Hand-over after the visit to the gift-shop chain

They want a wind-up walking toy robot for the counter, sold to children of three and over. One winding should make it walk, swing both arms and rock its head. They will take 200,000 a year and want it at about €1.20 ex works, unpacked.

What they need:
- It must run inside their display pocket, 60 mm wide, 40 mm deep and 75 mm high, and weigh no more than 25 g.
- One winding should give at least 10 seconds and 150 mm of walking without a fall. Shop tables run from smooth laminate to grippier varnished wood.
- Small fingers wind it, so no more than 3 N from each of two fingers. Whatever they grip must stay on at a straight pull of 70 N.
- Children will go on winding when it is full, and will twist the arms round. Neither may break it.
- It should last 1,000 full windings, and keep working in damp summer air.
- EN 71 applies. No batteries, no screws in sight, and nothing a child can open.
- The body is to be see-through so that the works show, with metallic-looking trim. They plan a second colour set in which only the trim and the winding grip change, and won't pay for new tools for it.

It mates with nothing else; it stands on its own feet.

The maker is an ordinary contract toy factory. It has a toolroom, presses for plastics, a stamping shop, spray and print lines, and hand assembly. Around it are the usual suppliers: turned and headed parts, cut gears, die casters, springs and wire forms, rubber, blown and vacuum-formed goods, small screws and complete clockworks.

**Design reasoning**

**Staying up on one foot**

The hard part is a biped that stands on one leg at a time and never balances. At the 25 g limit it weighs 0.25 N. If two feet stand side by side, each can at best reach the midplane, so the centre of mass sits on the foot's edge with no margin. I let the feet overlap instead. Each has two bars, at toe and heel, that reach 2.8 mm past the midplane, and the bars of the lifted foot pass over those of the standing one.

That sets the lift. An eccentric of 1.1 mm throw gives 2.2 mm, or about 1.6 mm after play. The bars are 1.05 mm high, so 0.55 mm is left before the body rolls.

Each leg hangs on a link. The link's eye rides on the eccentric, and a slot slides on a fixed stud 10.8 mm above the camshaft. The ankle is 28.4 mm below the stud, so it swings 1.1 × 28.4 / 10.8 = 2.9 mm each way: a step of 5.8 mm, about 5.5 mm with play.

Making link and foot one piece would save parts. But the link tilts 5.8 degrees each way, and a flat foot would pitch the whole body with it. So the leg turns on an ankle pin, and a crank pin of 2.84 mm throw runs in an upright slot at its top and keeps the sole level.

Sideways, the leg's tongue bears on the edge of a slot in the torso's floor, and its plate bears on a rail about 12 mm higher. The gaps are 0.10 and 0.02 mm, which allow 0.6 degrees of roll, a little more with draft. I estimate that the bars still clear by 0.4 mm. The plate is wider than the slot, so the leg can't be pulled out.

**How much spring**

Lifting 0.25 N on a 1.1 mm throw takes 0.27 N mm at the camshaft. Through a step-up of 40 to 12 that is 0.9 N mm at the spring. Friction will more than double it: I allow 2 N mm oiled, and 4 N mm for plain plastics run dry.

The spring is hard 301 stainless strip, 2.5 × 0.1 mm and about 485 mm long. It gains 2π × 190,000 × 0.000208 / 485 = 0.51 N mm a turn. It is wound to 5.6 N mm, a stress of 5.6 / (2.5 × 0.1² / 6) = 1,340 MPa. The toy walks until 2 N mm is left: (5.6 − 2) / 0.51 = 7 turns, or 23 camshaft turns. I count on 22, which is 22 × 2 × 5.5 = 242 mm. A 420 mm spring would take one turn less to wind, but might miss 150 mm on grippy wood. Packed on the arbor, the longer strip makes 24.1 turns. Run down, its inner coil and a half still hugs the arbor, and the rest lies at the barrel's wall in 14 turns. So it can turn 24.1 − 1.5 − 14 = 8.6 times, and winding takes 8.5. That leaves next to no room; whether it reaches 5.6 N mm before the coils bind is to be tested.

With spring and gears side by side, a 13.6 mm barrel ahead of a 12.4 mm main gear stretches the motor from 21 to 34 mm. With the shells that makes a body 36 mm deep on feet 21 mm long, and the spring hangs out over the toes. So the spring lies beside the gears on the same axis, behind a partition. The motor is 9.2 mm wide between the legs, and its rear reaches into the backpack.

**Holding the pace**

Unbraked, the spring would empty at once. Two more stages, 28 to 8 and 24 to 8, drive a six-pointed star at 35 turns for each turn of the spring, and a rocking anchor brakes it. I estimate that the toy gets unsteady above 2.5 cycles a second, and I aim for 2.2 at full wind. The rate falls with the root of the anchor's inertia. The same anchor in acetal would be about 4.7 times lighter and run about 2.2 times too fast, so the anchor is die-cast zinc.

**Arms, head and rough hands**

A second slot in each link works a lever whose hub turns in the torso's seam and swings the arm 11 degrees each way. A finger on the lever, 4.1 mm behind the shoulder axis, lifts one tab of a rocker in the neck. The two fingers take turns, and the head rocks about 4 degrees. No extra cams are needed.

The arm sits on a split peg and slips when a child turns it. Prongs that gripped along their whole length could hold anything from 1 to 17 N mm, as the moulds scatter. So they are thin and touch the arm only at their tips, 2.8 mm across in a 2.68 mm hole. Each presses with about 15 N for a millimetre, and its 0.06 mm of grip may scatter by 0.04. That gives 0.3 to 1.5 N, and with friction of 0.15 to 0.35 the arm slips between 2 × 0.15 × 0.3 × 1.34 = 0.12 and 2 × 0.35 × 1.5 × 1.34 = 1.4 N mm. Its own weight takes 0.05 N mm at most. The spring's outer end is a bent toe in one of four gaps in the barrel. Past full wind it clicks on to the next gap at 8 to 10 N mm. On a 5.7 mm knob, 10 N mm is 1.8 N from each finger.

**What €1.20 buys**

The price rules out cut brass wheels: four a toy is 800,000 a year. It also rules out stamped plates with pillars and bushes. Three acetal mouldings make the motor's case and carry its plain bearings, the barrel and the link studs. Wheels are moulded too, in unlike pairs so that they run quietly and wear less: acetal main gear, nylon camshaft, acetal idler, nylon escape wheel. The nylon links run on acetal eccentrics. The motor's case, the wheels and the eccentrics have 2 % silicone mixed in, for the day the oil is gone. Nylon grows in damp air, so the leg's upright slot has 0.3 mm of extra length at its top.

The outside, but for the knob, is ABS, which comes in clear grades, takes paint and bonds with solvent. Torso and head split fore and aft, with walls of 1.1 to 1.4 mm, about one degree of draft, and 3 degrees where the mould halves shut on each other at the leg slots and throat. The legs part through the shin, with a side core for the hollow sole. Chest plate, backpack and joint domes are separate pieces, so the second colour set needs only other paint and another knob colour.

Screws would show and could be undone, so the shells are bonded on pins. The knob is acetal, pressed on a knurl and into two grooves; ABS would crack under that press. The winding shaft is headed from wire and nickel plated. Mainspring, shaft and casting come from outside. There are no cables or hoses.

**Putting it together**

The pawl is pressed up to the shaft's collar and the main gear slips over its arms. Shaft, camshaft, escape wheel, anchor and idler stand in the partition while the gear case goes on. The spring is pushed into the open barrel, where its hooking can be seen, and covered. Links, eccentrics, legs and knob follow from the sides. Rocker, motor and arms are laid in the rear torso half, the front half closes them in, and trim and head go on last. Bearings, spring and cams get a trace of silicone oil. A bonded toy can't be serviced, so every one is tried before closing.

**Check against the brief**

- Pocket, 60 × 40 × 75 mm: met. It is 52.8 mm wide over knob and dome, 35.4 mm deep with an arm fully forward, and about 64 mm high with the head rocked.
- Mass: 18.5 g estimated against 25 g; to be weighed.
- Walk, arms and head from one winding: met in the layout.
- 10 seconds: about 14 expected; to be tested.
- 150 mm without a fall: 242 mm worked out for smooth laminate. On grippy wood I expect it to waddle over its bar tips. With a 420 mm spring it would cover 135 to 175 mm there and might miss; with 485 mm it should cover at least 135 × 485 / 420 = 156 mm. That is only 4 % over, on a guess, and a third of a turn lost to binding coils would use it up; the barrel then needs room for more spring. To be tested on both.
- Winding force: 1.8 N at the slip against 3 N, which leaves (3 − 1.8) × 5.7 = 7 N mm for the drag of the pawl's clicks. The slip is an estimate, to be measured.
- Knob pull: 90 N estimated against 70 N; to be tested.
- Overwinding and twisted arms: both slip. But the right arm can't go right round: turned back past its swing it meets the winding shaft, and left there it may stall the toy. A full spring can push the arm clear: after friction it has about 3.6 × 0.9 / 2 × 12 / 40 / 0.192 = 2.5 N mm for it, 0.192 being the 11 degrees of swing in radians, and the arm slips at 1.4 N mm at most. With the tightest grip that takes a spring above 4 N mm, so a toy wound less may still stall there. The grip's upper limit must come down, or the shaft move out of the arm's way. What arm and shaft bear when a child forces them together has yet to be worked out. The arms' grip, and the pull that their thin prongs bear, are to be tested.
- 1,000 windings: to be tested. The pawl's arms strain about 1 % at every click.
- Damp air: the slot allows for the links' growth; to be tested.
- EN 71: to be tested.
- No batteries, no screws: met.
- Nothing a child can open: every shell is bonded; the bonds are to be pull-tested.
- See-through body: met, with trim painted silver. The links, eccentrics and levers show. The motor's white case would hide the wheels, so the gear case has an opening of 9 × 4 mm in its front wall. Through the belly it shows the main gear's teeth and, beside them, the camshaft's wheel and the idler; the escape wheel and anchor stay hidden.
- Second colour set from the same tools: met.
- €1.20: not costed; every piece is to be priced before tools are cut. Moulded wheels and case, plain bearings and bonded shells serve it.

One more weak spot stays open. Bearings only 0.03 mm a side wider cut the bars' clearance to about 0.1 mm. I must work out the wear over 1,000 windings, and lower the bars or lengthen the throw if it comes to that. In plain plastics a toy that has lost its oil would stop at 4 N mm, after (5.6 − 4) / 0.51 = 3.1 turns of the spring, or about 115 mm. That is too short, so the bearings, wheels and cams are of the dearer plastics with silicone mixed in. To walk 150 mm, a dry toy may take 5.6 − 3.6 × 150 / 242 = 3.4 N mm at most on smooth laminate, but only 5.6 − 3.6 × 150 / 156 = 2.1 N mm on grippy wood; to be tested on both. Oiled it already takes 2, so on wood a dry toy will probably fall short, unless it gets a stronger spring or less drag.

design.py (build123d, millimetres) builds the pieces and their assembly, and ends with product, the parts list, where each made piece names the folder of its shop programs. Its other words: bodies: what moves as one, the first standing still; joins: how the copies of a body hold; joints: a tree, each at 0 in the pose drawn; loops: pins that close a linkage; couples: gears, screws, belts and cables; followers: pushed along until they touch; springs: their two ends; order: each copy with the way it comes from, and how far; show: about six seconds of the product at work; pushed: stays until it is moved on; bends: pressed aside as the other moves; yearly: how many are made in a year; spec: the ratings, loads, sizes and flows of such a product; drives: what moves each axis; balances: it walks, flies, swims or balances. Part 1 of 2:

FILE: design.py
"""Wind-up walking toy robot: one mainspring moves both legs, both arms and the head.

The robot faces -y, its left side is +x, and the torso's seam is y = 0. Points of the side view are (y, z).
"""

from functools import cache
from math import acos, atan2, cos, degrees, hypot, radians, sin, sqrt, tan

from build123d import *

# The eyes, the two rows of dots and the stripes on the backpack are pad printed, and are left off.


def polar(start, length, angle):
    return (start[0] + length * cos(radians(angle)), start[1] + length * sin(radians(angle)))


def bearing(start, end):
    return degrees(atan2(end[1] - start[1], end[0] - start[0]))


def apart(start, end):
    return hypot(end[0] - start[0], end[1] - start[1])


def both_sides(half):
    """A symmetric outline from the points of its right half."""
    return [*half, *[(-u, v) for u, v in reversed(half)]]


ORIGIN = (0, 0)
DRAFT = 1.0
FINE_DRAFT = 0.6
SLIDE_DRAFT = 0.5  # on the faces that guide the legs
SHUT_OFF = 3.0  # at the edges of openings, where a mould's halves shut on each other
LEAN = tan(radians(DRAFT))
WALL = 1.1
PLAY = 0.05  # a side, at glued seats and in the walking gear
FINE_PLAY = 0.04  # a side, at the motor's journals, whose moulds hold 0.03, and at the ankles
RUN = 0.08  # a side, at the other slots and pivots
PRESS = 0.03  # a side
LEAD_IN = 0.3
BLEND = 0.3
INNER_R = 0.5  # in the corners of the torso's walls
GATE_SINK = 0.4  # room for a gate's scar
PEG_R = 0.7  # pins that locate the shells
PEG_LENGTH = 2.4
BOSS_R = 1.7

# Torso
TORSO_HALF = 16.5
TORSO_BOTTOM, TORSO_TOP, TORSO_CROWN = 17.4, 40.4, 41.6
TORSO_FRONT, TORSO_REAR = 7.5, 10.7  # from the seam
TORSO_EDGE = 0.8
NECK_HALF, NECK_TOP = 8.7, 46.4  # its rim lies inside the head and falls from the seam by SHUT_OFF
NECK_FRONT, NECK_REAR = 6.3, 9.4
BELLY_HALF, BELLY_FRONT = 13.7, 9.9
BELLY_TOP, BELLY_ROOT = 22.5, 24.4
TORSO_PEG_X, TORSO_PEG_Z = 14.3, (19.6, 32.3)
PEG_FLOAT = 0.15  # a side, for the torso's pins that don't locate: their distances scatter by 0.13
RIB = 1.1
FRONT_RIB_X, REAR_RIB_X, SHOULDER_RIB_Z = 10.3, 12.0, 33.6  # inner shoulder bearings
CRADLE_Z, CRADLE_Y = (24.6, 28.5), 3.5  # ribs beside the motor, which show through the front wall
LEG_SLOT_Y = (-5.4, 9.5)  # openings in the floor
CRANK_WINDOW_HALF, CRANK_WINDOW_TOP = 9.3, 32.1  # opening behind the backpack
GUIDE_RIB_Z, GUIDE_RIB_Y = (CRANK_WINDOW_TOP, 36.3), 5.8
RAIL_Z, RAIL_Y = (28.2, 32.8), 2.4  # the tops of the legs slide along these rails

# Chest plate
CHEST_BOTTOM, CHEST_RIM, CHEST_WALL = 31.6, 0.6, 1.2
CHEST_HALF, CHEST_FRONT, CHEST_FACE_Z = 13.5, 10.6, (32.8, 37.0)
CHEST_PEG = (9.0, 35.0)

# Backpack
PACK_HALF, PACK_TOP, PACK_REAR = 15.3, 39.1, 16.3
PACK_BEVEL = (1.7, 1.9)
PACK_SKIRT_HALF, PACK_BOTTOM = 13.3, 17.8
PLATE_HALF, PLATE_Z, PLATE_REAR = 16.2, (20.3, 32.7), 18.0
PLATE_WAIST_X, PLATE_WAIST = (6.2, 8.8), 2.1
PAD_HALF, PAD_Z, RELIEF = 3.4, (19.0, 32.7), 0.3
STUDS, STUD_R, STUD_PITCH, STUD_Z = 4, 0.8, 3.0, 36.3
SMILE_HALF, SMILE_Z, SMILE_WIDTH = 7.3, (33.7, 36.7), 0.5
PACK_PEG = (12.8, 26.5)

# Head, about the middle of its seam
HEAD_AT, HEAD_NOD = (1.9, 53.8), 3.0
HEAD_HALF, HEAD_HIGH, FACE = 14.5, 7.9, 11.9
HEAD_EDGE, FACE_EDGE, NOSE_EDGE = 0.6, 0.35, 0.4
CHIN_HALF, CHIN_BOTTOM, CHIN_FRONT = 11.4, -9.3, 11.1
THROAT_HALF, THROAT_FRONT, THROAT_REAR, THROAT_TOP = 9.9, 9.2, 7.6, -7.4  # opening round the neck
WINDOW_Z, PANE = (-3.35, 4.65), 1.0
WINDOW_WRAP = (6.9, 5.0)  # where the pane meets the ear, below and above
PANE_GATE_AT, GATE_POCKET = (14.15, 4.15), (0.8, 1.0)  # each pane's gate scar lies in a pocket under the ear
NOSE_HALF, NOSE_OUT = 2.85, (0.25, 2.7)
WING_HALF, WING_OUT = 5.3, 2.0
EAR_FOOT, EAR_KNEE, EAR_TOP = 7.8, (4.8, 4.3), 8.1
EAR_X = (15.5, 14.9)  # below and above
EAR_PAD = [(4.5, -9), (4.5, -2.4), (2.3, -1.1), (1.35, 4.9)]
EAR_PAD_X = [(16.4, -2.6), (15.95, -1.0), (15.35, 5.2)]
HELMET = (8.1, 5.8, 10.9)  # the back's line between the ridges: corner, its radius, foot
HELMET_SIDE = (4.3, 3.6, 5.2)  # and at the ears, whose flanks it bares toward their foot
HELMET_WALL = 1.4  # measured fore and aft
RIDGE_X, RIDGE_HIGH = 5.9, 1.8
RIDGE_HALF, RIDGE_CREST, RIDGE_BLEND = 3.3, 1.5, 1.5
HELMET_FLANK = (RIDGE_X + RIDGE_HALF - 0.2, HEAD_HALF + 0.1)  # from the one line to the other
HELMET_ROWS = [(-HELMET_FLANK[1], HELMET_SIDE), (-HELMET_FLANK[0], HELMET), (HELMET_FLANK[0], HELMET), (HELMET_FLANK[1], HELMET_SIDE)]
NAPE_TOP, NAPE_SLOPE = (9.8, -3.2), 20  # the valley between the ridges runs out here
HEAD_PEG_Z, HEAD_SOCKET_DEPTH = (-3.5, 3.0), (5.6, 4.0)

# Arms, about the shoulder axis
SHOULDER = (0, 37.3)
ARM_X = 16.7
ARM_ANGLE, UPPER_ARM = 32.0, 10.5
ELBOW = polar(ORIGIN, UPPER_ARM, -90 - ARM_ANGLE)
DRUM_WIDTH, SHOULDER_R, ELBOW_R = 4.9, 4.6, 3.85
UPPER_ARM_X, UPPER_ARM_WIDTH = (0.6, 3.5), 4.8
HAND_WIDTH, PALM_DEPTH, FINGER_BULGE = 3.2, 1.0, 0.15
HAND_BACK = [(5.6, HAND_WIDTH), (7.4, 2.75), (8.9, 2.0), (10.6, 0.7)]  # from the elbow, and across
PALM = [(-9.6, -11.0), (-13.2, -11.0), (-12.6, -13.6), (-9.3, -16.2), (-7.0, -13.3)]
THUMB = [(-8.0, -9.3), (-14.2, -9.3), (-14.5, -10.2), (-14.2, -11.4)]
FINGER_TIP, KNUCKLE, HAND_HEEL, WRIST = (-15.1, -12.5), (-12.6, -15.9), (-9.0, -18.3), (-5.2, -12.0)
SHOULDER_DOME, ELBOW_DOME = (3.3, 1.8), (2.6, 1.5)  # radius, height
SHOULDER_BORE, SHOULDER_RECESS, ELBOW_BORE, SPIGOT = 2.3, 2.0, 1.8, 1.2

# Legs, standing on the sole
LEG_X = (4.7, 13.0)
TONGUE_X, TONGUE_Y = 7.2, (-3.6, 5.0)  # a channel round the link, from the thigh into the torso
LEG_PARTING = 9.0
FOOT_X, TOE, HEEL = 15.3, -11.4, 10.0
FOOT_EDGE, FOOT_CROWN = 2.9, 3.7
BAR_TIP, BAR_WIDTH, BAR_HIGH = -2.8, 1.3, 1.05
SHIN = [(-2.8, 2.5), (6.3, 2.5), (4.1, 9.9), (-4.3, 9.9)]
THIGH_TOP, THIGH_SLOPE = 15.0, 1.5
THIGH = [(-4.2, 11.4), (4.3, 10.6), (5.7, THIGH_TOP), (-3.7, THIGH_TOP)]
KNEE = [(-3.5, 9.0), (3.9, 9.0), (3.9, 12.0), (-3.5, 12.0)]
KNEE_GROOVE = 0.8
KNEE_PAD = [(-2.5, 8.1), (-4.4, 8.1), (-4.8, 10.0), (-4.55, 10.1), (-4.55, 11.3), (-4.85, 11.4), (-4.3, 14.4), (-2.5, 14.4)]
KNEE_PAD_HALF = 2.4
INSTEP_RIB = [(-2.0, 2.5), (-5.1, 2.5), (-4.6, 8.3), (-2.0, 8.3)], [(-2.0, 2.5), (-2.7, 2.5), (-3.8, 8.3), (-2.0, 8.3)]  # crest, root
CALF_RIB = [(4.0, 2.5), (7.3, 2.5), (5.7, 8.2), (4.0, 8.2)], [(4.0, 2.5), (6.1, 2.5), (4.5, 8.0), (4.0, 8.0)]
LEG_RIB_HALF = (1.0, 2.1)  # crest and root
LEG_DOMES, LEG_DOME = [(1.2, 6.2), (2.0, 12.7)], (1.9, 0.9)
LEG_HOLLOW = [(-1.9, 3.8), (4.7, 3.8), (2.9, 10.0), (3.9, 13.7), (3.9, 24.0), (-2.5, 24.0), (-2.5, 8.0)]
TONGUE_TOP = [(TONGUE_Y[1], 18.8), (3.3, 18.8), (1.2, 20.6), (0.1, 23.0), (-1.2, 23.0), (TONGUE_Y[0], 20.6)]
# The plate on the tongue is wider than the slot in the torso's floor, so the leg can't be pulled out
LEG_PLATE = 1.6
LEG_PLATE_OUTLINE = [(TONGUE_Y[0], 19.5), (5.6, 19.5), (7.6, 20.0), (7.6, 26.0), (6.3, 30.1), (4.0, 30.1), (4.0, 27.0), (TONGUE_Y[0], 21.4)]
LEG_CORE = [(-1.8, 3.9), (-0.3, 3.9), (-0.3, 8.3), (3.2, 8.3), (2.8, 10.0), (3.7, 13.7), (-2.4, 13.7), (-2.4, 8.0)]
LEG_CORE_X = 11.2
SOLE_X, SOLE_Y, SOLE_DEPTH = (6.1, 12.6), (-9.6, 8.2), 1.8

# Knob and winding shaft
WIND_AT = (1.2, 28.6)
SHAFT_R, SHAFT_END = 0.75, -27.6
SHAFT_GAP = 0.2  # in the oval opening across the torso's seam
SHAFT_POST_X = (-13.6, -12.4)  # a post behind the opening keeps the shaft from being bent forward
KNOB_X, KNOB_LENGTH, KNOB_R, KNOB_RIBS = -23.6, 4.8, 2.8, 24
KNOB_GROOVE, KNOB_EDGE = 0.3, 0.5
# The knob's seat is so thin that its knurl, 1.45 over the crests, passes the motor's bearings. The acetal bears
# a heavy press and closes behind the barbs that two rolled grooves leave: they hold a pull of 90 N
KNOB_SEAT_R, KNOB_PRESS = 0.65, 0.04
BARBS, BARB_GROOVE = (1.0, 2.1), (0.4, 0.12)  # from the shaft's end; width and depth
KNOB_PAD, KNOB_DIMPLE = (2.6, 1.0), (1.2, 0.4)  # three-cornered pad and the hollow in it: radius, height

# The motor's pieces are built with their axis along z, and their z is the robot's x.
# Eight and a half turns of the knob give 5.6 N mm; walking takes about 2 when oiled. The camshaft turns 3.3 times
# for each, the escape wheel 35 times: 22 cycles of two 5.5 mm steps, or 240 mm in about 14 s.
# Spring, journals, pallets and cams run with a trace of silicone oil.
# Spring motor
MOTOR_HALF, CASE_WALL = 4.6, 0.8
PARTITION_X = 0.4
GEAR_FLOOR, SPRING_FLOOR, SPRING_ROOF = CASE_WALL - MOTOR_HALF, PARTITION_X + CASE_WALL, MOTOR_HALF - CASE_WALL
END_PLAY = 0.1
THRUST_RING = 0.2  # on the gear case's floor, round each bearing
WHEEL, WHEEL_GAP = 0.8, 0.25  # the gap is more than two wheels can float toward each other
IDLER_X = GEAR_FLOOR + THRUST_RING + END_PLAY  # the three planes of wheels
CAM_WHEEL_X = IDLER_X + WHEEL + WHEEL_GAP
MAIN_X = CAM_WHEEL_X + WHEEL + WHEEL_GAP
GEAR_TOP = PARTITION_X - END_PLAY
PAWL_X = MAIN_X + WHEEL + END_PLAY
MAIN_MODULE, FINE_MODULE = 0.3, 0.25
MAIN_TEETH, CAM_PINION, CAM_TEETH, IDLER_TEETH, FINE_PINION = 40, 12, 28, 24, 8
MAIN_GATE_R, MAIN_RING = 2.5, 0.5  # the main gear's gate lies outside its thrust ring, whose height is room for the scar
MAIN_HUB_X = GEAR_FLOOR + MAIN_RING + END_PLAY
SHIFT, BACKLASH, PRESSURE_ANGLE = 0.4, 0.08, 20
MESH_SET = 0.03  # the centres lie this much closer, since the load pushes the journals apart through their play
CAM_AT = polar(WIND_AT, MAIN_MODULE * (MAIN_TEETH + CAM_PINION) / 2 - MESH_SET, -42)
IDLER_AT = polar(CAM_AT, FINE_MODULE * (CAM_TEETH + FINE_PINION) / 2 - MESH_SET, 39)
ESCAPE_AT = polar(IDLER_AT, FINE_MODULE * (IDLER_TEETH + FINE_PINION) / 2 - MESH_SET, 86)
# The pallets span a tooth and a half and reach 0.35 into the star; its flanks throw out either one at any friction under 0.55
ANCHOR_REACH, ANCHOR_WIDTH, ANCHOR_BACK = 3.8, 1.6, 1.3
ANCHOR_WEIGHT_R, ANCHOR_WEIGHT_FLAT = 2.6, 1.9  # a weight beside the star, with a flat toward the escape wheel's pinion
ANCHOR_AT, ANCHOR_X = polar(ESCAPE_AT, ANCHOR_REACH, 90), GEAR_TOP - ANCHOR_WIDTH
STAR_POINTS, STAR_R, STAR_ROOT, STAR_WIDTH = 6, 2.8, 1.8, 1.2
STAR_LAND, STAR_FLANK, STAR_BACK = 5, 24, 18  # degrees
PALLET, PALLET_R = polar((0, -ANCHOR_REACH), 2.85, 45), 0.4
GOVERNOR_AT = (IDLER_AT, ESCAPE_AT, ANCHOR_AT)
JOURNAL_R, SPINDLE_R, SPINDLE_END = 0.6, 0.75, 2.8
CAMSHAFT_R, CAM_FLAT = 0.9, 0.5
RATCHET_TEETH, RATCHET_R, RATCHET_TIP = 12, 4.7, 4.3
PAWL_THICK, PAWL_BOW, PAWL_HEEL = 0.5, 0.95, 0.3
PAWL_TIP, PAWL_ROOT = (RATCHET_R - PLAY, 0.03), (4.05, 96)  # a point; radius and angle
PAWL_SEAT_R, SHAFT_COLLAR_R, SHAFT_COLLAR, SHAFT_TAIL = 0.8, 1.1, 0.3, 5.6
SHAFT_BOSS = 0.6  # on both cases, where it lengthens the winding shaft's bearings
ARBOR_R, ARBOR_END = 2.0, SPRING_ROOF - END_PLAY - SHAFT_COLLAR
ARBOR_NOTCH = [(2.4, 0), (1.5, 0), (1.12, 0.45), (0.9, 0.85), (0.9, 2.0), (2.4, 2.0)]
BARREL_R, BARREL_TOP = 6.0, SPRING_ROOF - PLAY
STRIP, STRIP_WIDTH, STRIP_STRAIN = 0.1, 2.5, 0.007  # fully wound; the first full wind presets the strip
COILS = 19.5  # as it lies part wound; the strip is 485 long
# The inner coils are curled tighter than the arbor: they hug it at any wind and press the hook into its notch
EYE_COILS, EYE_FREE_R, COIL_GAP = 1.5, 1.85, 0.03
HOOK_R, HOOK_ANGLE = 0.6, 120
# The outer half coil is left nearly straight and presses its toe into one of the barrel's gaps. Past full wind,
# at 8 to 10 N mm, the spring draws the toe out over the sloping face, and it clicks on to the next gap
TOE_ANGLE, TOE_LENGTH = 75, 0.35
SLIP_GAPS, SLIP_GAP = 4, 1.7
SPRING_TORQUE, RUN_SPEED = (0.004, 0.0056), 240  # N m in the middle of the run and at full wind; degrees a second
CASE_TOP = 37.1
CASE = [(-6.35, 18.7), (9.0, 18.7), (10.7, 19.5), (14.7, 19.5), (14.7, 35.4), (13.0, CASE_TOP), (-6.35, CASE_TOP)]
CASE_CORNER = 1.5
CASE_PINS = [(-4.6, 20.5), (-4.6, 35.3), (6.6, 35.4), (12.9, 21.3)]
WHEEL_WINDOW_Z = (22.4, CHEST_BOTTOM)  # opening in the gear case's front wall

# The feet lift 2.2 mm, or 1.6 with the play, and stay level; the links swing 5.8 degrees each way, the arms 11 and the head 4.
# Walking gear
THROW, ECCENTRIC_R = 1.1, 2.7
STANCE = -135.0  # the way the right eccentric points as the robot stands
RIGHT_LEG_Y = -0.6
GUIDE_AT, GUIDE_R, GUIDE_END = (7.0, 34.2), 0.9, 8.0
ANKLE, ANKLE_R, ANKLE_LENGTH = (2.2, 5.8), 1.0, 5.5  # on the leg
LINK, LINK_RIM = 1.4, 1.0
LINK_SHANK = [(3.0, 24.6), (-0.4, 20.0), (-1.2, 15.2), (-2.3, 8.0), (-1.9, 4.8), (3.3, 4.3), (1.9, 10.0), (2.8, 15.0), (2.7, 19.2), (5.0, 19.8)]
LINK_BRANCH = [(3.3, 24.4), (6.6, 24.4), (6.6, 35.2), (-2.4, 35.2), (-2.4, 31.7), (3.3, 31.7)]
LINK_RELIEF_ANGLE, LINK_RELIEF_R = 35, 1.4  # on the rim of the right link's eye, where it passes over the idler's journal
WEB_X, WEB, WEB_R = LEG_X[0] + LINK + END_PLAY, 0.8, 3.1
CRANK_PIN_R, YOKE_SLOT = 0.8, 3.6
YOKE_ROOM = 0.3  # more at the slot's top: the nylon links grow in damp air and lower the legs
# Standing on one foot, the tongue bears on the inner edge of its slot and the plate's top on its rail, 12 mm higher:
# the play lets the body roll 0.75 degrees, and the feet's bars still pass 0.4 mm over each other
LEG_SLOT_X = (LEG_X[0] - END_PLAY, TONGUE_X + 0.25)
RAIL_X = TONGUE_X + LEG_PLATE + 0.02
LEVER_X, LEVER = WEB_X + 2 * END_PLAY, 1.6
LEVER_PIN, LEVER_PIN_R, LEVER_SLOT = (-3.0, -3.7), 1.0, 2.6  # from the shoulder
HUB_R, HUB_CORE, COLLAR_R, COLLAR_X = 2.0, (0.9, 7.6), 2.4, FRONT_RIB_X - END_PLAY - PLAY
ARM_PEG_R, ARM_PEG = 1.4, DRUM_WIDTH - SHOULDER_RECESS
ARM_GRIP, ARM_BAND = 0.06, 0.5  # a side, and the length at the prongs' tips that grips; its friction alone swings the arm
ARM_SPLIT, ARM_SPLIT_DEPTH, ARM_BARB, ARM_BARB_LENGTH = 1.2, 1.3, 0.43, 0.7
FINGER, FINGER_R, FINGER_END = (4.1, -1.0), 0.8, 10.0
NECK_AT = 43.4
ROCKER_Y, ROCKER = 2.9, 2.0
ROCKER_HUB_Y, ROCKER_HUB_R, ROCKER_PIN_R = (-1.0, 5.6), 1.8, 1.3
TAB_X, TAB_R, TAB_PLAY = 8.9, 0.7, 0.12
TAB_Z = SHOULDER[1] + FINGER[1] + FINGER_R + TAB_PLAY + TAB_R
STEM_HALF, STEM_FOOT, STEM_TOP_R = 3.2, 4.0, 1.9
STEM_Y = ROCKER_Y - HEAD_AT[0]  # the rocker's stem lies here in the head
STEM_RIB = [(0.5, NECK_AT + 0.4), (1.6, NECK_AT - 0.4), (3.4, NECK_AT + 3), (3.4, NECK_AT + 10), (2.1, NECK_AT + 10), (2.1, NECK_AT + 3.4)]
STEM_RIB_Y = (0.3, 5.4)  # with these ribs the stem bears 30 N at the crown
ROCKER_OUTLINE = [
    (1.5, NECK_AT - 2.4), (6.2, TAB_Z + 0.1), (TAB_X, TAB_Z + 0.1), (TAB_X + TAB_R, TAB_Z),
    (TAB_X + TAB_R - 0.3, TAB_Z + 0.9), (7.0, TAB_Z + 1.4), (STEM_HALF, NECK_AT + 0.4), (STEM_HALF, NECK_AT + 4),
]

COIL_R = (ARBOR_R + STRIP / 2 + 0.01, BARREL_R - STRIP / 2 - COIL_GAP)  # of the first and the last coil
RIGHT_EYE, LEFT_EYE = polar(CAM_AT, THROW, STANCE), polar(CAM_AT, THROW, STANCE + 180)
LINK_ANGLE = bearing(RIGHT_EYE, GUIDE_AT)
LINK_SWING = bearing(LEFT_EYE, GUIDE_AT) - LINK_ANGLE  # from the right link to the left one
RIGHT_ANKLE = (ANKLE[0] + RIGHT_LEG_Y, ANKLE[1])
LEFT_ANKLE = polar(LEFT_EYE, apart(RIGHT_EYE, RIGHT_ANKLE), bearing(RIGHT_EYE, RIGHT_ANKLE) + LINK_SWING)
CRANK = (RIGHT_ANKLE[0] - LEFT_ANKLE[0]) / 2 / cos(radians(STANCE))  # the crank pin goes as far fore and aft as the ankle
RIGHT_CRANK, LEFT_CRANK = polar(CAM_AT, CRANK, STANCE), polar(CAM_AT, CRANK, STANCE + 180)
LEVER_PIN_AT, LEVER_ANGLE = (SHOULDER[0] + LEVER_PIN[0], SHOULDER[1] + LEVER_PIN[1]), bearing(ORIGIN, LEVER_PIN)
HEAD = Pos(0, *HEAD_AT) * Rot(HEAD_NOD, 0, 0)


def meshed(angle, teeth, way, mate_teeth):
    """The angle of the mate that lies in the direction `way` from a gear standing at `angle`."""
    return way + 180 + 180 / mate_teeth - (angle - way) * teeth / mate_teeth


MAIN_ANGLE = meshed(STANCE, CAM_PINION, bearing(CAM_AT, WIND_AT), MAIN_TEETH) % (360 / MAIN_TEETH)
IDLER_ANGLE = meshed(STANCE, CAM_TEETH, bearing(CAM_AT, IDLER_AT), FINE_PINION)
ESCAPE_ANGLE = meshed(IDLER_ANGLE, IDLER_TEETH, bearing(IDLER_AT, ESCAPE_AT), FINE_PINION)


def front(y):
    """A sketch plane (x, z) at y, which looks forward."""
    return Plane.XZ.offset(-y)


def side(x):
    """A sketch plane (y, z) at x, which looks to the robot's left."""
    return Plane.YZ.offset(x)


def level(z):
    return Plane.XY.offset(z)


def outline(plane, points, corner=0.0):
    with BuildSketch() as sketch:
        with BuildLine():
            Polyline(*points, close=True)
        make_face()
        if corner:
            fillet(sketch.vertices(), corner)
    face = sketch.face()
    return plane * (face if face.normal_at().Z > 0 else -face)


def panel(plane, across, up, corner=0.0):
    (u0, u1), (v0, v1) = sorted(across), sorted(up)
    return outline(plane, [(u0, v0), (u1, v0), (u1, v1), (u0, v1)], corner)


def disc(plane, at, radius, flat=None):
    """A circle, with a flat at that distance on its +u side."""
    with BuildSketch() as sketch:
        Circle(radius)
        if flat:
            split(bisect_by=Plane.YZ.offset(flat), keep=Keep.BOTTOM)
    return plane * Pos(*at) * sketch.face()


def crowned(plane, half, bottom, top, crown):
    """A panel whose upper edge is an arc."""
    with BuildSketch() as sketch:
        with BuildLine():
            Polyline((-half, top), (-half, bottom), (half, bottom), (half, top))
            ThreePointArc((half, top), (0, crown), (-half, top))
        make_face()
    return plane * sketch.face()


def toward(face, way):
    """The face, turned so that a drafted extrusion runs along y the given way."""
    return face if face.normal_at().Y * way > 0 else -face


def drafted(face, depth, angle=DRAFT):
    """The face extruded, narrowing by the draft angle."""
    base = Plane(face)
    with BuildPart() as prism:
        extrude(face, depth)
        draft([f for f in prism.faces() if abs(f.normal_at().dot(base.z_dir)) < 0.5], base, angle)
    return prism.part


def peg(face, length, angle=0.0, lead=LEAD_IN):
    """A pin or spigot with a lead-in at its tip."""
    with BuildPart() as pin:
        if angle:
            add(drafted(face, length, angle))
        else:
            extrude(face, length)
        chamfer(pin.faces().sort_by(Axis(face.center(), face.normal_at()))[-1].edges(), lead)
    return pin.part


def socket(face, depth, angle=0.0):
    """The room of a hole, with a lead-in at its mouth."""
    mouth = Face(face.outer_wire().offset_2d(LEAD_IN, kind=Kind.INTERSECTION))
    with BuildPart() as hole:
        if angle:
            add(drafted(face, depth, angle))
        else:
            extrude(face, depth)
        add(drafted(mouth if mouth.normal_at().dot(face.normal_at()) > 0 else -mouth, LEAD_IN + PLAY, 45))
    return hole.part


def mirror_x(part):
    """The right-hand piece from the left-hand one."""
    with BuildPart() as other:
        add(part.mirror(Plane.YZ))
    return other.part


def dome(radius, height):
    """A spherical cap on z = 0."""
    ball = (radius**2 + height**2) / (2 * height)
    with BuildPart() as cap:
        with Locations((0, 0, height - ball)):
            Sphere(ball)
        split(bisect_by=Plane.XY)
    return cap.part


def gear(plane, module, teeth, shift):
    """Involute teeth, the first on +x. Pinions have shortened tips."""
    pitch, pressure = module * teeth / 2, radians(PRESSURE_ANGLE)
    base, root = pitch * cos(pressure), pitch + module * (shift - 1.25)
    tip = pitch + module * (shift + (0.85 if shift > 0 else 1))
    at_pitch = 90 / teeth + degrees((shift * module * tan(pressure) - BACKLASH / 4) / pitch)

    def half_tooth(radius):
        roll = acos(min(base / radius, 1))
        return at_pitch + degrees(tan(pressure) - pressure - tan(roll) + roll)

    start = max(base, root + 0.03)
    flank = [start, (2 * start + tip) / 3, tip]
    with BuildSketch() as sketch:
        with BuildLine():
            for k in range(teeth):
                middle, foot = 360 * k / teeth, half_tooth(start)
                rise, fall = ([polar(ORIGIN, r, middle + way * half_tooth(r)) for r in flank] for way in (-1, 1))
                Line(polar(ORIGIN, root, middle - foot), rise[0])
                ThreePointArc(*rise)
                Line(rise[-1], fall[-1])
                ThreePointArc(*fall[::-1])
                Polyline(fall[0], polar(ORIGIN, root, middle + foot), polar(ORIGIN, root, middle + 360 / teeth - foot))
        make_face()
    return plane * sketch.face()


# ---------------------------------------------------------------- torso


@cache
def torso_body(way, wall=0.0):
    """One half of the torso from the seam, solid: way -1 is the front. With wall, the room inside it."""
    depth, neck = (TORSO_FRONT, NECK_FRONT) if way < 0 else (TORSO_REAR, NECK_REAR)
    half, bottom = TORSO_HALF - wall, TORSO_BOTTOM + wall
    with BuildPart() as body:
        trunk = crowned(front(0), half, bottom, TORSO_TOP - wall, TORSO_CROWN - wall)
        add(drafted(toward(trunk, way), depth - wall))
        if way > 0 and not wall:
            fillet(body.faces().sort_by(Axis.Y)[-1].edges(), TORSO_EDGE)
        collar = panel(front(0), (wall - NECK_HALF, NECK_HALF - wall), (SHOULDER[1], NECK_TOP + wall))
        add(drafted(toward(collar, way), neck - wall))
        if not wall:
            split(bisect_by=Plane((0, 0, NECK_TOP), z_dir=(0, *polar(ORIGIN, 1, 90 - way * SHUT_OFF))), keep=Keep.BOTTOM)
        if way < 0:
            root, face = (depth - wall) * LEAN, (BELLY_FRONT - wall) * LEAN
            belly_root = panel(front(wall - depth), (root - half, half - root), (bottom + root, BELLY_ROOT - wall / 3))
            belly_face = panel(front(wall - BELLY_FRONT), (wall - BELLY_HALF, BELLY_HALF - wall), (bottom + face, BELLY_TOP - wall / 2))
            loft([belly_root, belly_face], ruled=True)
    return body.part


def torso_room(way):
    """The room in one half, less the bosses of the four pins. Its corners are rounded, but for the blunt ones beside the belly."""
    def corner(edge):
        x, y, z = edge.center()
        blunt = abs(x) > BELLY_HALF and BELLY_TOP - WALL < z < BELLY_ROOT
        return abs(y) > PLAY and z < NECK_TOP and not blunt and not edge.is_interior

    boss_r = PEG_R + 0.3 if way < 0 else BOSS_R  # under a pin, or round a socket
    with BuildPart() as room:
        add(torso_body(way, WALL))
        for hand in (-1, 1):
            for z, low in zip(TORSO_PEG_Z, (TORSO_BOTTOM, TORSO_PEG_Z[1] - boss_r)):
                boss = panel(front(0), (hand * (TORSO_PEG_X - boss_r), hand * TORSO_HALF), (low, z + boss_r), 0.5)
                add(drafted(toward(boss, way), TORSO_REAR, -FINE_DRAFT), mode=Mode.SUBTRACT)
        fillet(room.edges().filter_by(corner), INNER_R)
    return room.part


def slot_bevels(way):
    """The lower edges of each leg slot are bevelled, wider toward the seam, so that they lean by SHUT_OFF while the
    upper edges guide the leg. This is the room that the bevels leave, down to below the floor"""
    length, middle = abs(LEG_SLOT_Y[way > 0]), sum(LEG_SLOT_X) / 2
    end_half = LEG_SLOT_X[1] - middle - length * tan(radians(SLIDE_DRAFT))
    sections = []
    for y in (0, length):
        flare, floor = (length - y) * tan(radians(SHUT_OFF)), TORSO_BOTTOM + y * LEAN
        half, under = end_half + flare, TORSO_BOTTOM - BLEND - flare
        sections.append(outline(front(way * y), both_sides([(half, under), (half, floor), (half - WALL / 2, floor + WALL / 2)])))
    with BuildPart() as bevels:
        for hand in (-1, 1):
            loft([Pos(hand * middle, 0, 0) * section for section in sections], ruled=True)
    return bevels.part


def torso_half(way):
    """What both halves share: shell, corner bosses, shoulder bearings, leg slots, the shaft's opening and neck bearing."""
    depth, neck = (TORSO_FRONT, NECK_FRONT) if way < 0 else (TORSO_REAR, NECK_REAR)
    rib_x, hub_y = (FRONT_RIB_X, ROCKER_HUB_Y[0]) if way < 0 else (REAR_RIB_X, ROCKER_HUB_Y[1])
    inner = front(way * (depth - WALL / 2))
    with BuildPart() as half:
        add(torso_body(way))
        add(torso_room(way), mode=Mode.SUBTRACT)
        for hand in (-1, 1):
            rib = panel(inner, (hand * (rib_x - 0.1), hand * (rib_x + RIB + 0.1)), (SHOULDER_RIB_Z, TORSO_TOP - 0.05))
            add(drafted(toward(rib, -way), depth - WALL / 2, FINE_DRAFT))
            slot = panel(front(0), [hand * x for x in LEG_SLOT_X], (TORSO_BOTTOM - 1, TORSO_BOTTOM + WALL + 0.4))
            add(socket(toward(slot, way), abs(LEG_SLOT_Y[way > 0]), SLIDE_DRAFT), mode=Mode.SUBTRACT)
            extrude(disc(side(hand * LEVER_X), SHOULDER, HUB_R + RUN), TORSO_HALF, dir=(hand, 0, 0), mode=Mode.SUBTRACT)
        add(slot_bevels(way), mode=Mode.SUBTRACT)
        with BuildSketch(side(-TORSO_HALF)):
            with Locations((0, WIND_AT[1])):
                SlotCenterToCenter(2 * WIND_AT[0], 2 * (SHAFT_R + SHAFT_GAP))
        extrude(amount=WALL + 0.2, mode=Mode.SUBTRACT)
        boss_root = way * (neck - WALL / 2)
        boss_end = hub_y + way * END_PLAY
        add(drafted(toward(disc(front(boss_root), (0, NECK_AT), ROCKER_PIN_R + WALL), -way), abs(boss_root - boss_end)))
        bore = disc(front(boss_end), (0, NECK_AT), ROCKER_PIN_R + RUN)
        add(socket(toward(bore, way), neck - WALL - abs(boss_end)), mode=Mode.SUBTRACT)
    return half.part


@cache
def make_torso_front():
    inner = front(WALL / 2 - TORSO_FRONT)
    with BuildPart() as shell:
        add(torso_half(-1))
        for hand in (-1, 1):
            cradle = panel(inner, (hand * (MOTOR_HALF + PLAY), hand * (MOTOR_HALF + PLAY + RIB + 0.1)), CRADLE_Z)
            add(peg(toward(cradle, 1), TORSO_FRONT - WALL / 2 - CRADLE_Y, FINE_DRAFT))
            for z in TORSO_PEG_Z:
                add(peg(toward(disc(front(0), (hand * TORSO_PEG_X, z), PEG_R), 1), PEG_LENGTH, DRAFT))
            hole = disc(front(-TORSO_FRONT), (hand * CHEST_PEG[0], CHEST_PEG[1]), PEG_R + PLAY)
            add(socket(toward(hole, 1), WALL), mode=Mode.SUBTRACT)
        post = panel(inner, SHAFT_POST_X, (WIND_AT[1] - RIB, WIND_AT[1] + RIB))
        add(drafted(toward(post, 1), TORSO_FRONT - WALL / 2 + WIND_AT[0] - SHAFT_R - SHAFT_GAP, FINE_DRAFT))
    return shell.part


@cache
def make_torso_rear():
    inner, back = front(TORSO_REAR - WALL / 2), front(TORSO_REAR)
    sill = TORSO_BOTTOM + WALL + 0.25
    with BuildPart() as shell:
        add(torso_half(1))
        # The motor and the cranks reach through the back wall into the backpack
        wide, narrow = CRANK_WINDOW_HALF, MOTOR_HALF + PLAY
        window = both_sides([(wide, sill), (wide, CRANK_WINDOW_TOP), (narrow, CRANK_WINDOW_TOP), (narrow, CASE_TOP + PLAY)])
        extrude(outline(back, window), WALL + INNER_R, mode=Mode.SUBTRACT)
        for hand in (-1, 1):
            # These blocks keep the links on the motor's guide studs and carry the motor by them
            rib = panel(inner, (hand * WEB_X, hand * (GUIDE_END + LEAD_IN + RIB + 0.1)), GUIDE_RIB_Z)
            add(peg(toward(rib, -1), TORSO_REAR - WALL / 2 - GUIDE_RIB_Y, FINE_DRAFT))
            rail = panel(back, (hand * RAIL_X, hand * (RAIL_X + RIB + 0.1)), RAIL_Z)
            add(peg(rail, TORSO_REAR - RAIL_Y, SLIDE_DRAFT))
            add(socket(disc(back, (hand * PACK_PEG[0], PACK_PEG[1]), PEG_R + PLAY), WALL), mode=Mode.SUBTRACT)
        # A close hole and a slot under the shoulders locate the front half; the lower pins float in their cement
        (low, high), close = TORSO_PEG_Z, PEG_R + PLAY / 2
        with BuildSketch(front(0), mode=Mode.PRIVATE) as holes:
            with Locations((-TORSO_PEG_X, high)):
                Circle(close)
            with Locations((TORSO_PEG_X, high)):
                SlotCenterToCenter(2 * PEG_FLOAT, 2 * close)
            with Locations((-TORSO_PEG_X, low), (TORSO_PEG_X, low)):
                Circle(PEG_R + PEG_FLOAT)
        add([socket(toward(hole, 1), TORSO_REAR - 2 * WALL, FINE_DRAFT) for hole in holes.sketch.faces()], mode=Mode.SUBTRACT)
        with BuildSketch(side(0)):
            half = GUIDE_R + PLAY
            with Locations((GUIDE_RIB_Y, GUIDE_AT[1])):
                SlotCenterToCenter(2 * (GUIDE_AT[0] - GUIDE_RIB_Y), 2 * half)
                Rectangle(*[(half + LEAD_IN + END_PLAY) * sqrt(2)] * 2, rotation=45)
        extrude(amount=GUIDE_END + LEAD_IN, both=True, mode=Mode.SUBTRACT)
    return shell.part


@cache
def chest_body(wall=0.0):
    """A short rim on the torso's outline, and four facets up to the face."""
    edge = TORSO_FRONT * LEAN + PLAY + wall
    with BuildPart() as body:
        rims = []
        for out in (0, CHEST_RIM / (1 + 2 * wall)):
            inset = edge + out / 10
            rims.append(crowned(front(-TORSO_FRONT - out), TORSO_HALF - inset, CHEST_BOTTOM + wall + out / 10, TORSO_TOP - inset, TORSO_CROWN - inset))
        low, high = CHEST_FACE_Z[0] + 0.6 * wall, CHEST_FACE_Z[1] - 0.4 * wall
        loft([*rims, crowned(front(wall - CHEST_FRONT), CHEST_HALF - 0.4 * wall, low, high, high + 0.1)], ruled=True)
    return body.part


@cache
def make_chest_plate():
    with BuildPart() as plate:
        add(chest_body())
        fillet(plate.faces().sort_by(Axis.Y)[0].edges(), 0.5)
        add(chest_body(CHEST_WALL), mode=Mode.SUBTRACT)
        for hand in (-1, 1):
            root = disc(front(WALL / 2 - CHEST_FRONT), (hand * CHEST_PEG[0], CHEST_PEG[1]), PEG_R + PLAY)
            add(peg(toward(root, 1), CHEST_FRONT - TORSO_FRONT + WALL / 2 - END_PLAY, DRAFT))
    return plate.part


@cache
def pack_body(wall=0.0):
    rim, rear = front(TORSO_REAR), PACK_REAR - wall
    (low, high), (neck, flare) = PLATE_Z, PLATE_WAIST_X
    with BuildPart() as body:
        skirt, half, step, top = PACK_SKIRT_HALF - wall, PACK_HALF - wall, low + 1 + wall, PACK_TOP - wall
        box = both_sides([(skirt, PACK_BOTTOM + wall), (skirt, step), (half, step), (half, top)])
        add(drafted(toward(outline(rim, box, BLEND), 1), rear - TORSO_REAR))
        bevel_y, bevel_z = (b - 0.6 * wall for b in PACK_BEVEL)
        bevel = outline(side(-PLATE_HALF), [(rear - bevel_y, top), (rear, top - bevel_z), (rear, top)])
        extrude(bevel, 2 * PLATE_HALF, mode=Mode.SUBTRACT)
        slant = 0.4 * wall
        bone = both_sides([
            (neck + slant, low + PLATE_WAIST + wall), (flare + slant, low + wall), (PLATE_HALF - wall, low + wall),
            (PLATE_HALF - wall, high - wall), (flare + slant, high - wall), (neck + slant, high - PLATE_WAIST - wall)])
        add(drafted(toward(outline(rim, bone), 1), PLATE_REAR - wall - TORSO_REAR))
    return body.part


@cache
def make_backpack():
    back = front(PACK_REAR)
    with BuildPart() as pack:
        add(pack_body())
        fillet(pack.faces().sort_by(Axis.Y)[-1].edges(), BLEND)
        add(drafted(toward(panel(back, (-PAD_HALF, PAD_HALF), PAD_Z), 1), RELIEF, 10))
        with BuildSketch(back):
            with Locations((0, STUD_Z)):
                with GridLocations(STUD_PITCH, 0, STUDS, 1):
                    Circle(STUD_R)
            with BuildLine():
                ThreePointArc((-SMILE_HALF, SMILE_Z[1]), (0, SMILE_Z[0]), (SMILE_HALF, SMILE_Z[1]))
            trace(line_width=SMILE_WIDTH)
        extrude(amount=-RELIEF)
        add(pack_body(WALL), mode=Mode.SUBTRACT)
        for hand in (-1, 1):
            at = (hand * PACK_PEG[0], PACK_PEG[1])
            add(drafted(toward(disc(front(TORSO_REAR), at, PEG_R + 0.3), 1), PLATE_REAR - TORSO_REAR - WALL / 2, -DRAFT))
            add(peg(disc(front(TORSO_REAR), at, PEG_R), WALL - END_PLAY))
    return pack.part


# ---------------------------------------------------------------- head


def skull(way, depth, chin_depth, wall):
    """The box of the head with its chin collar, drafted from the seam."""
    with BuildPart() as body:
        box = panel(front(0), (wall - HEAD_HALF, HEAD_HALF - wall), (wall - HEAD_HIGH, HEAD_HIGH - wall), HEAD_EDGE)
        add(drafted(toward(box, way), depth - wall))
        if way < 0 and not wall:
            fillet(body.faces().sort_by(Axis.Y)[0].edges(), FACE_EDGE)
        chin = panel(front(0), (wall - CHIN_HALF, CHIN_HALF - wall), (CHIN_BOTTOM + wall, 0), HEAD_EDGE)
        add(drafted(toward(chin, way), chin_depth - wall))
    return body.part


@cache
def ear(way):
    """Half of the left ear: an arched panel with a stepped pad on it."""
    root, foot = HEAD_HALF - WALL + 0.1, -HEAD_HIGH
    with BuildPart() as arch:
        with BuildSketch(side(root)):
            with BuildLine():
                flank = Polyline((0, EAR_TOP), (0, foot), (way * EAR_FOOT, foot), (way * EAR_KNEE[0], EAR_KNEE[1]))
                TangentArc(flank @ 1, (0, EAR_TOP), tangent=flank % 1)
            make_face()
        extrude(amount=4)
        section = outline(front(0), [(root - 1, foot), (EAR_X[0], foot), (EAR_X[1], EAR_TOP + 0.5), (root - 1, EAR_TOP + 0.5)])
        add(drafted(toward(section, way), FACE), mode=Mode.INTERSECT)
        rim = arch.faces().sort_by(Axis.X)[-1].edges().sort_by(Axis.Z)[1:]
        fillet(rim.filter_by(Plane.XZ, reverse=True), BLEND)
    with BuildPart() as pad:
        with BuildSketch(side(root)) as steps:
            Polygon(*both_sides(EAR_PAD), align=None)
            fillet(steps.vertices().filter_by_position(Axis.Y, -3, 0), 1.2)
        extrude(amount=4)
        section = outline(front(0), [(root - 1, foot), (EAR_PAD_X[0][0], foot), *EAR_PAD_X, (root - 1, EAR_PAD_X[-1][1])])
        add(drafted(toward(section, way), FACE / 2, 2 * DRAFT), mode=Mode.INTERSECT)
        add(arch.part)
    return pad.part


def pane_body(gap=0.0, inward=0.0):
    """The left eye pane's corner of the face. gap widens it to the seat."""
    (low, high), (wrap_low, wrap_high) = WINDOW_Z, WINDOW_WRAP
    opening = 0.1  # draft of the seat
    with BuildPart() as body:
        seat = [(-FACE - 1, low - gap - opening), (gap - wrap_low, low - gap), (gap - wrap_high, high + gap), (-FACE - 1, high + gap + opening)]
        extrude(outline(side(NOSE_HALF + PLAY - gap), seat), HEAD_HALF)
        if inward:
            behind = panel(front(0), (0, HEAD_HALF - inward), (-HEAD_HIGH, HEAD_HIGH))
            add(drafted(behind, FACE - inward), mode=Mode.SUBTRACT)
    return body.part


def nose():
    """A bar that stands further out toward its foot, with a wing on each side."""
    def underside(y):
        return -HEAD_HIGH - y * LEAN

    root, tip, top = PANE + 0.1 - FACE, -FACE - NOSE_OUT[1], HEAD_HIGH - FACE * LEAN - NOSE_EDGE
    with BuildPart() as bar:
        extrude(outline(side(-NOSE_HALF), [(root, underside(root)), (tip, underside(tip)), (-FACE - NOSE_OUT[0], top), (root, top)]), 2 * NOSE_HALF)
        fillet(bar.faces().sort_by(Axis.Y)[0].edges().sort_by(SortBy.LENGTH)[-2:], NOSE_EDGE)
        rows = ((NOSE_EDGE - FACE, WING_HALF + NOSE_EDGE, NOSE_HALF - 0.1, WINDOW_Z[0]), (-FACE - WING_OUT, NOSE_HALF - 0.1, NOSE_HALF - 0.5, 1.2 - HEAD_HIGH))
        loft([outline(front(y), both_sides([(below, underside(y)), (above, high)])) for y, below, above, high in rows], ruled=True)
    return bar.part


@cache
def head_front_body():
    with BuildPart() as body:
        add(skull(-1, FACE, CHIN_FRONT, 0))
        add([ear(-1), mirror_x(ear(-1))])
        seat = pane_body(PLAY, PANE)
        add([seat, mirror_x(seat)], mode=Mode.SUBTRACT)
        add(nose())
    return body.part


def throat(way):
    """The opening for the neck, which narrows from the seam by SHUT_OFF."""
    depth = THROAT_FRONT if way < 0 else THROAT_REAR
    with BuildPart() as opening:
        add(drafted(toward(panel(front(0), (-THROAT_HALF, THROAT_HALF), (CHIN_BOTTOM - 2 * BLEND, THROAT_TOP)), way), depth, SHUT_OFF))
    return opening.part


@cache
def make_head_front():
    with BuildPart() as room:
        add(skull(-1, FACE, CHIN_FRONT, WALL))
        backing = pane_body(WALL, PANE + WALL)
        add([backing, mirror_x(backing)], mode=Mode.SUBTRACT)
    with BuildPart() as shell:
        add(head_front_body())
        add([room.part, throat(-1)], mode=Mode.SUBTRACT)
        with BuildSketch(front(GATE_SINK - WINDOW_WRAP[1])):
            with Locations(*both_sides([PANE_GATE_AT])):
                Rectangle(*GATE_POCKET)
        extrude(amount=2 * GATE_SINK, mode=Mode.SUBTRACT)
        for z in HEAD_PEG_Z:
            seat = front(STEM_Y)
            add(drafted(disc(seat, (0, z), PEG_R + 0.5), STEM_Y + FACE - WALL / 2, -FINE_DRAFT))
            add(peg(toward(disc(seat, (0, z), PEG_R), 1), ROCKER + PEG_LENGTH, FINE_DRAFT))
    return shell.part


def helmet_line(sizes, inward=0.0):
    """The back of the head from the side: over the top, round the corner and down past the collar."""
    corner, radius, foot = (size - inward for size in sizes)
    top = HEAD_HIGH - inward
    with BuildLine(Plane.YZ) as line:
        FilletPolyline((-1, top + 0.03), (corner, top - corner / 16), (foot, CHIN_BOTTOM - 1), radius=radius)
    return line.wire()


def helmet(inward=0.0):
    """All that lies under the helmet's lines, or ahead of the ears' flanks."""
    sections = []
    for x, sizes in HELMET_ROWS:
        line = helmet_line(sizes, inward)
        with BuildLine() as rim:
            add(line)
            Polyline(line @ 1, (0, -1, (line @ 1).Z), line @ 0)
        sections.append(Pos(x, 0, 0) * Face(rim.wire()))
    with BuildPart() as body:
        loft(sections, ruled=True)
        foot, (knee_y, knee_z) = -HEAD_HIGH, EAR_KNEE
        flank = [(-1, foot), (EAR_FOOT - inward, foot), (knee_y - inward, knee_z), (-1, knee_z + 1)]
        extrude(outline(side(0), flank), HELMET_FLANK[1], both=True)
    return body.part


def helmet_band(root, top, inward, blend=0.0):
    """A flat-topped band along the helmet's line, from its half widths at the helmet and at its top."""
    line, under = helmet_line(HELMET, inward), WALL / 2
    with BuildPart() as band:
        with BuildSketch(Plane(line @ 0, x_dir=(-1, 0, 0), z_dir=line % 0)) as section:
            Polygon(*both_sides([(root + (root - top) * under / RIDGE_HIGH, -under), (top, RIDGE_HIGH)]), align=None)
            if blend:
                fillet(section.vertices().group_by(Axis.Y)[-1], blend)
        sweep(path=line)
    return band.part

def crest(inward=0.0):
    """The two ridges, and the nape that joins them at their foot."""
    with BuildPart() as ridges:
        add(helmet_band(RIDGE_X, RIDGE_X, inward))
        valley_end = Plane((0, *NAPE_TOP), z_dir=(0, *polar(ORIGIN, 1, 90 - NAPE_SLOPE)))
        split(bisect_by=valley_end.offset(-inward), keep=Keep.BOTTOM)
        with Locations((-RIDGE_X, 0, 0), (RIDGE_X, 0, 0)):
            add(helmet_band(RIDGE_HALF, RIDGE_CREST, inward, RIDGE_BLEND))
        split(bisect_by=Plane.XZ, keep=Keep.BOTTOM)
        split(bisect_by=Plane((0, 0, CHIN_BOTTOM), z_dir=(0, -LEAN, 1)))
    return ridges.part


@cache
def head_rear_body():
    with BuildPart() as body:
        add(skull(1, FACE, FACE, 0))
        add(helmet(), mode=Mode.INTERSECT)
        add([crest(), ear(1), mirror_x(ear(1))])
    return body.part


@cache
def make_head_rear():
    seat = front(STEM_Y + ROCKER)
    with BuildPart() as room:
        add([helmet(HELMET_WALL), crest(HELMET_WALL)])
        add(skull(1, FACE + WALL, FACE + WALL, WALL), mode=Mode.INTERSECT)
        for z in HEAD_PEG_Z:
            add(drafted(toward(disc(seat, (0, z), BOSS_R), 1), FACE, -DRAFT), mode=Mode.SUBTRACT)
    with BuildPart() as shell:
        add(head_rear_body())
        add([room.part, throat(1)], mode=Mode.SUBTRACT)
        for z, depth in zip(HEAD_PEG_Z, HEAD_SOCKET_DEPTH):
            add(socket(toward(disc(seat, (0, z), PEG_R + PLAY / 2), 1), depth, FINE_DRAFT), mode=Mode.SUBTRACT)
    return shell.part


@cache
def make_left_pane():
    with BuildPart() as pane:
        add(pane_body(0, PANE - PLAY / 2))
        add(skull(-1, FACE, CHIN_FRONT, -PLAY), mode=Mode.INTERSECT)
    return pane.part


def make_right_pane():
    return mirror_x(make_left_pane())


@cache
def make_neck_rocker():
    """A yoke on a fore-and-aft pivot: its tabs ride on the arm levers and its stem carries the head"""
    back, ends = front(ROCKER_Y + ROCKER), ROCKER_HUB_Y
    with BuildPart() as rocker:
        with BuildSketch(back):
            Polygon(*both_sides(ROCKER_OUTLINE), align=None)
            with Locations((-TAB_X, TAB_Z), (TAB_X, TAB_Z)):
                Circle(TAB_R)
        extrude(amount=ROCKER)
        seat = Plane(HEAD * front(STEM_Y + ROCKER).location)
        with BuildSketch(seat):
            low, high = HEAD_PEG_Z
            Polygon(*both_sides([(STEM_HALF, low - STEM_FOOT), (STEM_HALF, (low + high) / 2), (STEM_TOP_R, high)]), align=None)
            with Locations((0, high)):
                Circle(STEM_TOP_R)
        extrude(amount=ROCKER)
        for z in HEAD_PEG_Z:
            middle = (HEAD * Pos(0, STEM_Y + ROCKER / 2, z)).position
            extrude(disc(front(middle.Y), (0, middle.Z), PEG_R + PLAY), ROCKER, both=True, mode=Mode.SUBTRACT)
            add(socket(toward(disc(front(middle.Y - ROCKER / 2 - PLAY), (0, middle.Z), PEG_R + PLAY), 1), ROCKER / 2), mode=Mode.SUBTRACT)
        parting = ROCKER_Y + ROCKER / 2
        for way, end, rib_end in zip((-1, 1), ends, STEM_RIB_Y):
            for hand in (-1, 1):
                rib = outline(front(parting), [(hand * x, z) for x, z in STEM_RIB])
                add(drafted(toward(rib, way), abs(rib_end - parting), FINE_DRAFT))
            add(drafted(toward(disc(front(parting), (0, NECK_AT), ROCKER_HUB_R), way), abs(end - parting)))
            add(peg(toward(disc(front(end), (0, NECK_AT), ROCKER_PIN_R), way), PEG_LENGTH))
    return rocker.part


# ---------------------------------------------------------------- arms


def hand_outline(plane):
    with BuildSketch() as sketch:
        with BuildLine():
            Polyline(WRIST, *THUMB, FINGER_TIP)
            ThreePointArc(FINGER_TIP, KNUCKLE, HAND_HEEL)
            Line(HAND_HEEL, WRIST)
        make_face()
    face = sketch.face()
    return plane * (face if face.normal_at().Z > 0 else -face)


@cache
def make_left_arm():
    """Built from the face that lies toward the torso."""
    with BuildPart() as hand:
        # The back of the hand curves in toward its edge, with a crease between each two fingers
        with BuildSketch(Plane((0, *ELBOW), x_dir=(0, 1, 0), z_dir=(0, 0, -1))):
            with BuildLine():
                Polyline((HAND_BACK[0][0], HAND_WIDTH), (0, HAND_WIDTH), (0, 0), (HAND_BACK[-1][0], 0), HAND_BACK[-1])
                for start, end in zip(HAND_BACK, HAND_BACK[1:]):
                    SagittaArc(start, end, FINGER_BULGE)
            make_face()
        revolve(axis=Axis((0, *ELBOW), (1, 0, 0)))
        add(drafted(hand_outline(side(0)), HAND_WIDTH + 1, FINE_DRAFT), mode=Mode.INTERSECT)
        add(drafted(outline(side(0), PALM, 1.0), PALM_DEPTH, 30), mode=Mode.SUBTRACT)
    with BuildPart() as arm:
        for at, radius in ((ORIGIN, SHOULDER_R), (ELBOW, ELBOW_R)):
            add(drafted(disc(side(0), at, radius), DRUM_WIDTH))
        fillet(arm.edges().filter_by(GeomType.CIRCLE).group_by(Axis.X)[-1], 0.5)
        with BuildSketch(side(UPPER_ARM_X[0])):
            with Locations((ELBOW[0] / 2, ELBOW[1] / 2)):
                Rectangle(UPPER_ARM / 2, UPPER_ARM_WIDTH, rotation=bearing(ORIGIN, ELBOW))
        extrude(amount=UPPER_ARM_X[1] - UPPER_ARM_X[0])
        add(hand.part)
        add(socket(-disc(side(DRUM_WIDTH), ORIGIN, SHOULDER_BORE), SHOULDER_RECESS), mode=Mode.SUBTRACT)
        add(socket(-disc(side(DRUM_WIDTH), ELBOW, ELBOW_BORE), DRUM_WIDTH - 1.5, FINE_DRAFT), mode=Mode.SUBTRACT)
        add(socket(disc(side(0), ORIGIN, ARM_PEG_R - ARM_GRIP), ARM_PEG), mode=Mode.SUBTRACT)
    return arm.part


def make_right_arm():
    return mirror_x(make_left_arm())


def joint_dome(size, bore):
    with BuildPart() as cap:
        add(dome(*size))
        add(peg(-disc(level(0), ORIGIN, bore - PLAY), SPIGOT))
    return cap.part


@cache
def make_shoulder_dome():
    """Its pin stands in the split of the lever's peg. It leaves the prongs room to grip, but not to draw in the barbs"""
    with BuildPart() as cap:
        add(joint_dome(SHOULDER_DOME, SHOULDER_BORE))
        add(peg(-disc(level(-SPIGOT), ORIGIN, ARM_SPLIT / 2 - 3 * ARM_GRIP), SPIGOT))
    return cap.part


@cache
def make_elbow_dome():
    with BuildPart() as cap:
        add(joint_dome(ELBOW_DOME, ELBOW_BORE))
        extrude(-disc(level(-SPIGOT), ORIGIN, ELBOW_BORE - PLAY - WALL), -SPIGOT - 0.3, mode=Mode.SUBTRACT)
    return cap.part


@cache
def make_left_lever():
    """Its pin runs in the link's slot and its finger lifts the neck rocker. The arm snaps on its split peg, whose
    prongs hold 0.1 to 1.4 N mm: enough to swing the arm, which slips when a child turns it"""
    barb_x = ARM_X + ARM_PEG + PLAY
    with BuildPart() as lever:
        with BuildSketch(side(LEVER_X)):
            for end, half, drop in ((LEVER_PIN, LEVER_PIN_R + 0.6, 0), (FINGER, FINGER_R + 0.2, FINGER_R)):
                with Locations((end[0] / 2, end[1] / 2 - drop)):
                    SlotCenterToCenter(apart(ORIGIN, end), 2 * half, rotation=bearing(ORIGIN, end))
        extrude(amount=LEVER)
        add(peg(-disc(side(LEVER_X), LEVER_PIN, LEVER_PIN_R), LEVER_X - LEG_X[0] - END_PLAY))
        extrude(disc(side(LEVER_X), FINGER, FINGER_R), FINGER_END - LEVER_X)
        extrude(disc(side(LEVER_X), ORIGIN, COLLAR_R), COLLAR_X - LEVER_X)
        extrude(disc(side(COLLAR_X), ORIGIN, HUB_R), ARM_X - COLLAR_X)
        extrude(disc(side(ARM_X), ORIGIN, ARM_PEG_R - 2 * ARM_GRIP), barb_x - ARM_X)
        with BuildSketch(side(barb_x - ARM_BAND)):  # an oval band, which touches the arm only at its crowns
            SlotCenterToCenter(6 * PLAY, 2 * (ARM_PEG_R - 3 * PLAY), rotation=90)
        extrude(amount=ARM_BAND)
        with BuildSketch(side(barb_x), mode=Mode.PRIVATE) as barbs:
            SlotCenterToCenter(2 * (ARM_BARB + ARM_GRIP), 2 * (ARM_PEG_R - ARM_GRIP), rotation=90)
        add(peg(barbs.sketch.face(), ARM_BARB_LENGTH, lead=ARM_BARB + 2 * PLAY))
        extrude(panel(side(ARM_X - ARM_SPLIT_DEPTH), (-COLLAR_R, COLLAR_R), (-ARM_SPLIT / 2, ARM_SPLIT / 2)), 2 * DRUM_WIDTH, mode=Mode.SUBTRACT)
        add(drafted(disc(side(LEVER_X), ORIGIN, HUB_CORE[0]), HUB_CORE[1]), mode=Mode.SUBTRACT)
    return lever.part


def make_right_lever():
    return mirror_x(make_left_lever())


# ---------------------------------------------------------------- legs


def leg_block(face, inner, outer, blend=0.0):
    """A side outline drawn out both ways from the leg's parting line, with draft."""
    with BuildPart() as block:
        add(drafted(face, outer - LEG_PARTING, FINE_DRAFT))
        if blend:
            fillet(block.faces().sort_by(Axis.X)[-1].edges(), blend)
        add(drafted(-face, LEG_PARTING - inner, FINE_DRAFT))
    return block.part


def leg_rib(crest, root):
    """A rib whose flanks slope from its crest, on the parting line, down to the shin."""
    narrow, wide = LEG_RIB_HALF
    with BuildPart() as rib:
        rows = ((-wide, root), (-narrow, crest), (narrow, crest), (wide, root))
        loft([outline(side(LEG_PARTING + x), points) for x, points in rows], ruled=True)
    return rib.part


def thigh_top():
    """The top of the thigh falls outward from the tongue."""
    return Plane((TONGUE_X, 0, THIGH_TOP - PLAY), z_dir=(sin(radians(THIGH_SLOPE)), 0, cos(radians(THIGH_SLOPE))))


def sole_pocket():
    return drafted(panel(level(0), SOLE_X, SOLE_Y, 0.8), SOLE_DEPTH, 3 * DRAFT)
